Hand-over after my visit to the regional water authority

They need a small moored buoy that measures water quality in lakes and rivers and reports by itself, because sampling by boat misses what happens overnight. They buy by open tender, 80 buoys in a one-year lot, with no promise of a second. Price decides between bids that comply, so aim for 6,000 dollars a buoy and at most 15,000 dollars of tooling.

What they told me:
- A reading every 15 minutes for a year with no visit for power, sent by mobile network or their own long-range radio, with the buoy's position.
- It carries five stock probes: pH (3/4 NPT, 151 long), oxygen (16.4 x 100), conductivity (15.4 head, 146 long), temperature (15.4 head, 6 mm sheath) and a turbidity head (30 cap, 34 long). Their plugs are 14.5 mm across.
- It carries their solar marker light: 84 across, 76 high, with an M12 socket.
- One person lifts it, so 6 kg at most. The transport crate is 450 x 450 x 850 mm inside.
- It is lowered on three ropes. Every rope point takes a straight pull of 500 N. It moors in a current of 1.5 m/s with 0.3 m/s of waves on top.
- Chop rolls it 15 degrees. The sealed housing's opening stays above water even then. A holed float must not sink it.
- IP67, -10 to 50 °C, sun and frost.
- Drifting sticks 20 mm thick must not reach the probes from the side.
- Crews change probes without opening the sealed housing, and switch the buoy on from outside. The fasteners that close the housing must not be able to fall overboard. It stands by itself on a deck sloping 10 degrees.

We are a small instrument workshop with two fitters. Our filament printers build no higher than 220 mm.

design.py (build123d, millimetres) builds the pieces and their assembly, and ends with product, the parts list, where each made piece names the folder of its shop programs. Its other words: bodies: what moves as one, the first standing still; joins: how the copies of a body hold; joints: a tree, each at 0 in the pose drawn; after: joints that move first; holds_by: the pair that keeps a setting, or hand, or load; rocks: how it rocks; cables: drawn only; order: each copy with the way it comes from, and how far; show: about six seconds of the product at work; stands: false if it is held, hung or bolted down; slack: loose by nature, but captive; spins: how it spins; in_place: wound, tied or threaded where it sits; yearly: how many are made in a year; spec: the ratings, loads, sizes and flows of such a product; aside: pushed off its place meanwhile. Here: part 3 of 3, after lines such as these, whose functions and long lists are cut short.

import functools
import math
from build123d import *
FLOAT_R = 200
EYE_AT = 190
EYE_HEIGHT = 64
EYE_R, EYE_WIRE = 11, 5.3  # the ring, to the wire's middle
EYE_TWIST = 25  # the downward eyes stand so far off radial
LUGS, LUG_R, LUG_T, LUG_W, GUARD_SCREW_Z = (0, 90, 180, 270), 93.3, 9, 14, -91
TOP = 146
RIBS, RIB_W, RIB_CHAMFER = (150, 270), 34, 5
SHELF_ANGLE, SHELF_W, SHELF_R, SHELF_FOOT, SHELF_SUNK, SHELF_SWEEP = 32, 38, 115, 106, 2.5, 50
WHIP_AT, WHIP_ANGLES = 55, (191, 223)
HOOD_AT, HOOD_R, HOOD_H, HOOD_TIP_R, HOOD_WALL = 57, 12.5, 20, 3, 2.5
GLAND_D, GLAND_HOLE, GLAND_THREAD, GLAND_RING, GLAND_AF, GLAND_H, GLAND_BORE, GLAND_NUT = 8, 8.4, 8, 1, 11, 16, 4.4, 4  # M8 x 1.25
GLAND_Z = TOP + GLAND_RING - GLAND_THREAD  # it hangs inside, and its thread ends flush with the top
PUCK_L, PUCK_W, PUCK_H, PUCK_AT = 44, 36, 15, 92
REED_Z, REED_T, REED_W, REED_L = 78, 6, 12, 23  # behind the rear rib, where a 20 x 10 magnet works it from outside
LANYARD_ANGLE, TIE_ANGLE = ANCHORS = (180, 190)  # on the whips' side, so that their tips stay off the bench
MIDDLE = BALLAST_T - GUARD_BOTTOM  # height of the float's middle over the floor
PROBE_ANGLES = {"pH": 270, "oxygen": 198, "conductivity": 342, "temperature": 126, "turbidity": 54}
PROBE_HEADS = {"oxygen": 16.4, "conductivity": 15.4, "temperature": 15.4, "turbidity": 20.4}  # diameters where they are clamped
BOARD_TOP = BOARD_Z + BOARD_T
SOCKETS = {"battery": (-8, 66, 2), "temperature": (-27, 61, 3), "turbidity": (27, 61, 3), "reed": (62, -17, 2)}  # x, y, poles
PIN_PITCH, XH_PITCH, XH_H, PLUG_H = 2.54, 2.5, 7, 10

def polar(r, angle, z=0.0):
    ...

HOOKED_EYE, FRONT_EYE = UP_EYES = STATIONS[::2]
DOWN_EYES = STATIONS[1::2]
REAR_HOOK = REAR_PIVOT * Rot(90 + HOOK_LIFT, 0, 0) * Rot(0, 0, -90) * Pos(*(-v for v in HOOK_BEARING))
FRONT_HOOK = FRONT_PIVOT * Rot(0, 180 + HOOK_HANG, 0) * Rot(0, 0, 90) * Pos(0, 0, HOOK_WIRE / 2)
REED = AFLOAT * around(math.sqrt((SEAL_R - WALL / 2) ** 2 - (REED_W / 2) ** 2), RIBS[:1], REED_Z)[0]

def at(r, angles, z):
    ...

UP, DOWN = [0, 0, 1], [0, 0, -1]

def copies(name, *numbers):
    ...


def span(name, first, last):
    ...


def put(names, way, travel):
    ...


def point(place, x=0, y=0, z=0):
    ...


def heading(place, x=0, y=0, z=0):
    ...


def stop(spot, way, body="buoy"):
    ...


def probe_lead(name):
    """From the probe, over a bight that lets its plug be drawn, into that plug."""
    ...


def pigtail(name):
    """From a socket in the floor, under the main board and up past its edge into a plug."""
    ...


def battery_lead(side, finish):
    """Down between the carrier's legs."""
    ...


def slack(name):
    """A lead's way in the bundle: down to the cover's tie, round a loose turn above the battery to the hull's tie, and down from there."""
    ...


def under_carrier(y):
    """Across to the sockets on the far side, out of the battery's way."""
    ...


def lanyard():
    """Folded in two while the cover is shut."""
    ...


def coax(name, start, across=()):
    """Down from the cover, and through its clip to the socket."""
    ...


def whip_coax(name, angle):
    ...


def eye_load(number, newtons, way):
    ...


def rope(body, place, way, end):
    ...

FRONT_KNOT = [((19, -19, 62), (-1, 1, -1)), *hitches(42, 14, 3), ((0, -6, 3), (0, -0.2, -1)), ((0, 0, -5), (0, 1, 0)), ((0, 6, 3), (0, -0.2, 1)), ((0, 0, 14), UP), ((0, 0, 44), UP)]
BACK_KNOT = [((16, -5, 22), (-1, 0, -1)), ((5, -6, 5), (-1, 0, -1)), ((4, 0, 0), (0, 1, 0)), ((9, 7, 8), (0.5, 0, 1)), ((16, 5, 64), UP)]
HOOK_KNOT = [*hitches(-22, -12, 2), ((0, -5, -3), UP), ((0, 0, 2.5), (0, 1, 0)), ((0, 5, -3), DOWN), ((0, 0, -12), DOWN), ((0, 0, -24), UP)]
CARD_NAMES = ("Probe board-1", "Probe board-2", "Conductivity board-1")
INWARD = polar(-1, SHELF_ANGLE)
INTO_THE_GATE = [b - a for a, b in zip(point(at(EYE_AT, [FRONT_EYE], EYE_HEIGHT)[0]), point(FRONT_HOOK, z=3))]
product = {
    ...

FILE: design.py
    # Supply: the pack gives 10.8 V, 0.25 A at the peak, through its own fuse and two leads to J1 of the main board, which cuts off at 8.5 V.
    # Rail +3V3, step-down converter of 1 A, which holds it down to the cut-off: controller, watchdog, humidity sensor, buzzer, modem (0.3 A bursts), radio (0.12 A).
    # Switched 3.3 V, 60 mA each and one at a time: a rail to each probe board through its header, one to the temperature and turbidity plugs, one to the positioning receiver and its puck.
    # Isolated 3.3 V on each probe board, behind two optocouplers: a guarded follower and a 16-bit converter for pH and for oxygen, a bridge of three ranges for conductivity.
    # Each probe plugs into the hull's floor from outside; a lead runs on from that socket to its board, coaxial for pH and oxygen.
    # Reed switch: two-core lead to the controller's wake-up input. Whips and puck: a coaxial lead each; a switch on the main board parts the radio from its whip while the modem sends. The beacon has its own supply.
    # Mean draw at 3.3 V: asleep 0.11 mA, probes (5 s each, 96 times a day) 1.04, uplinks (8 s, 60 mA) 0.53, four fixes a day 0.04; 0.7 mA from the pack, or 6 of its 14 Ah a year.
    "cables": [
        *[lead(name) for name in PROBE_ANGLES for lead in (probe_lead, pigtail)],
        battery_lead(-1, "red plastic"),
        battery_lead(1, "black plastic"),
        whip_coax("modem", WHIP_ANGLES[1]),
        whip_coax("radio", WHIP_ANGLES[0]),
        coax("puck", [stop(polar(PUCK_AT - PUCK_L / 2, SHELF_ANGLE, TOP + 5), INWARD), stop(polar(HOOD_AT + 6, SHELF_ANGLE, TOP + 5), INWARD), stop(polar(HOOD_AT, SHELF_ANGLE, TOP - 1), DOWN),
                      stop(polar(HOOD_AT, SHELF_ANGLE, GLAND_Z - GLAND_H - 5), DOWN)], under_carrier(2)),
        {"d": 2.2, "finish": "grey plastic", "through": [["buoy", point(REED, -REED_T / 2, 0, REED_L), UP], stop(polar(86, RIBS[0], REED_Z + REED_L + 10), polar(-1, RIBS[0])),
                                                         stop(polar(72, TIE_ANGLE, REED_Z + REED_L + 10), polar(1, TIE_ANGLE + 90)),
                                                         *slack("reed"), *under_carrier(-8), stop((*SOCKETS["reed"][:2], BOARD_TOP + PLUG_H), DOWN)]},
        lanyard(),
        rope("buoy", at(EYE_AT, [FRONT_EYE], EYE_HEIGHT + EYE_R)[0], FRONT_KNOT, "front"),
        rope("buoy", at(EYE_AT, DOWN_EYES, -EYE_HEIGHT)[0] * Rot(0, 0, EYE_TWIST), BACK_KNOT, "back"),
        rope("rear hook", REAR_HOOK, HOOK_KNOT, "hook"),
    ],
    "order": [
        {"put": ["Hull-1"]},
        put(span("Insert M5", 1, 9), DOWN, 80),
        put(span("Insert M4", 7, 10) + span("Insert M4", 15, 16) + span("Insert M3", 1, 4), UP, 150),
        put(span("Compression limiter", 1, 6), UP, 20),  # by a flat tip that stops on the joint face, as are the cover's inserts
        *[put(f"Insert M4-{k}", polar(1, a), 20) for k, a in enumerate(LUGS, 11)],
        put(span("Electrode socket", 1, 2) + span("Sensor socket", 1, 3), DOWN, 30),
        put(span("Panel nut", 1, 5), UP, 160),
        *[{"group": f"cover screw {k}", "steps": [{"put": [f"Cover screw-{k}"]}, put(f"Cover washer-{k}", UP, 25)]} for k in range(1, 7)],
        *[put(f"@cover screw {k}", DOWN, 120) for k in range(1, 7)],  # once, up the columns and screwed through the limiters; they hang there, and the clamp ring later shuts them in
        put(span("Standoff", 1, 4), UP, 150),
        {"group": "main board", "steps": [
            {"put": ["Main board-1"]},
            put(span("Board socket", 1, 3), UP, 15),
            *[put([f"{poles} pole socket-{k}", f"{poles} pole plug-{k}"], UP, 15) for poles in ("Two", "Three") for k in (1, 2)],
            put(span("Cable clip", 1, 3) + span("Probe board standoff", 1, 3), UP, 15),
            put(span("Board screw", 8, 10), DOWN, 15)]},
        put("@main board", UP, 120),
        *[{"group": f"probe board {k}", "steps": [{"put": [name]}, put(f"Board header-{k}", DOWN, 15), put([f"{kind} socket-{k}", f"{kind} plug-{k}"], UP, 15)]}
          for k, (name, kind) in enumerate(zip(CARD_NAMES, ("Coaxial", "Coaxial", "Two pole")), 1)],
        *[put(f"@probe board {k}", UP, 110) for k in (1, 2, 3)],
        put(span("Board screw", 1, 7), UP, 120),
        {"group": "carrier", "steps": [{"put": ["Carrier-1"]}, put(span("Insert M4", 5, 6), UP, 20)]},
        put("@carrier", UP, 70),
        put(span("Carrier screw", 1, 4), UP, 70),
        put(["Battery pack-1", "Desiccant bag-1"], UP, 70),  # both are changed with only the cover and the strap off
        {"group": "strap", "steps": [{"put": ["Battery strap-1"]}, put("Battery pad-1", DOWN, 35)]},
        put("@strap", UP, 60),
        put(span("Button screw", 5, 6), UP, 60),
        put("Main O-ring-1", UP, 10),
        {"group": "cover", "steps": [
            {"put": ["Cover-1"]},
            put(span("Cover insert", 1, 6) + span("Insert M4", 17, 18), DOWN, 35),
            put("Reed switch-1", polar(-1, RIBS[0]), 40),
            put("Stem gasket-1", UP, 15),
            put("Beacon stem-1", UP, 30),
            put("Stem nut-1", DOWN, 90),
            put(span("Antenna socket", 1, 2), DOWN, 100),
            put(span("Socket washer", 1, 2), UP, 20),
            put(span("Socket nut", 1, 2), UP, 20),
            put(span("Whip O-ring", 1, 2), UP, 10),
            put("Membrane vent-1", UP, 20),
            put("Locknut-1", DOWN, 90),
            put("Gland nut-1", UP, 15),
            put(["Cable gland-1", "Gland seal-1", "Gland insert-1"], DOWN, 90),
            put("Positioning antenna-1", UP, 20),
            put("Cable hood-1", UP, 20),
            put(["Lanyard eye-2", "Cable tie-2"], DOWN, 30),
            put(copies("Button screw", 8, 10), DOWN, 40)]},
        put(["Lanyard eye-1", "Cable tie-1"], UP, 20),  # with the cover held beside the hull, and its leads plugged in
        put(copies("Button screw", 7, 9), UP, 30),
        {**put("@cover", UP, 40), "aside": {name: [0, 0, -7.5] for name in span("Cover screw", 1, 6)}},  # the screws hang loose, and are then drawn up by a key in the columns
        put(span("Pillar", 1, 3), DOWN, 20),
        {"group": "turbidity probe", "steps": [
            {"put": ["Turbidity shade-1"]},
            put("Turbidity sensor-1", DOWN, 60),  # plug and lead first, through the neck
            {"put": ["Turbidity potting-1"], "in_place": "poured"}]},
        {"group": "probes", "steps": [
            {"put": ["Probe holder-1"]},
            put(["pH probe-1", "Oxygen probe-1", "Conductivity probe-1", "Temperature probe-1"], DOWN, 50),
            put("Probe nut-1", UP, 35),
            put("@turbidity probe", DOWN, 25),
            *[put(f"Set screw-{k + 1}", polar(1, PROBE_ANGLES[name]), 20) for k, name in enumerate(PROBE_HEADS)]]},
        put("@probes", DOWN, 40),
        put(span("Holder washer", 1, 3), DOWN, 140),
        put(span("Holder screw", 1, 3), DOWN, 160),
        put(span("Electrode plug", 1, 2) + span("Sensor plug", 1, 3), DOWN, 20),
        {"group": "eye 1", "steps": [
            {"put": ["Snap hook-1", "Hook gate-1"]},
            {"put": ["Eye bolt-1"], "path": [heading(REAR_HOOK, 3.5, 0, -17), heading(REAR_HOOK, x=40)], "aside": {"Hook gate-1": heading(REAR_HOOK, -13, 0, -10)}}]},
        {"group": "eye 2", "steps": [
            {"put": ["Snap hook-2", "Hook gate-2"]},
            {"put": ["Eye bolt-2"], "path": [INTO_THE_GATE, heading(FRONT_HOOK, x=40)], "aside": {"Hook gate-2": heading(FRONT_HOOK, -13, 0, 10)}}]},  # the gate swings open on its rivet
        {"group": "float", "steps": [
            {"put": ["Float-1"]},
            {"put": ["Foam core-1"], "in_place": "poured"},
            put("Fill plug-1", DOWN, 10),
            put(span("Eye sleeve", 1, 2), UP, 40),
            put(span("Eye sleeve", 3, 4), DOWN, 40),
            *[put(f"@eye {k}", UP, 70) for k in (1, 2)],
            put(span("Eye bolt", 3, 4), DOWN, 70),
            put(span("Wide washer", 1, 2), DOWN, 30),  # each eye pulls on a wide washer
            put(span("Wide washer", 3, 4), UP, 30),
            put(span("Dome nut", 1, 2), DOWN, 30),
            put(span("Dome nut", 3, 4), UP, 30)]},
        put("@float", DOWN, 400),
        {"group": "clamp", "steps": [{"put": ["Clamp ring-1"]}, put("Float pad-1", UP, 10)]},
        put("@clamp", DOWN, 300),
        put(span("Clamp bolt", 1, 6), DOWN, 30),
        {"group": "guard", "steps": [
            {"put": ["Guard cage-1"]},
            put(span("Insert M4", 1, 4), DOWN, 15),
            put("Guard cone-1", UP, 15),
            put("Ballast ring-1", DOWN, 10),
            put(span("Ballast screw", 1, 4), DOWN, 20)]},
        put("@guard", DOWN, 260),
        *[put(f"{name}-{k + 1}", polar(1, a), 15) for k, a in enumerate(LUGS) for name in ("Guard washer", "Button screw")],
        put([f"Beacon {part}-1" for part in ("base", "rim", "lens", "solar cell", "driver", "LED lamp")], UP, 20),
        put(span("Whip antenna", 1, 2), UP, 130),
    ],
    "stands": False,
    "spins": {"axis": [0, 0, 1], "at": [0, 0, MIDDLE]},
    "rocks": {"axis": [0, 1, 0], "centre": [0, 0, MIDDLE], "range": [-15, 15]},
    "show": [
        {"move": {"front gate": 30}, "seconds": 0.5},
        {"move": {"front gate": 0}, "seconds": 0.4},
        {"move": {"rock": 12, "spin": 30, "rear hook swing": -30}, "seconds": 1.2},
        {"light": True, "seconds": 0.6},
        {"move": {"rock": -12, "spin": -30, "rear hook swing": -50}, "seconds": 1.6},
        {"light": True, "seconds": 0.6},
        {"move": {"rock": 0, "spin": 0, "rear hook swing": 0}, "seconds": 1.2},
    ],
    "spec": {
        "size": [2 * FLOAT_R, 2 * FLOAT_R, None],
        "grams": 5000,
        "volts": 10.8,
        "watts": 0.01,  # the mean, with a reading every 15 minutes
        "run_hours": 8760,
        "ip": 67,
        "use": "outdoor, wet",
        "celsius": [-10, 50],
        # Lifting, 500 N along each bolt. Moored, 94 N across any one, the drag in 1.5 m/s of current and 0.3 m/s of waves:
        # 94 MPa of bending in the plain sleeve, of the 220 that it bears, with a swing of 26 each way.
        "loads": [*[eye_load(k, 500, UP if k < 3 else DOWN) for k in (1, 2, 3, 4)], *[eye_load(k, 94, polar(1, a)) for k, a in enumerate(UP_EYES + DOWN_EYES, 1)]],
    },
}
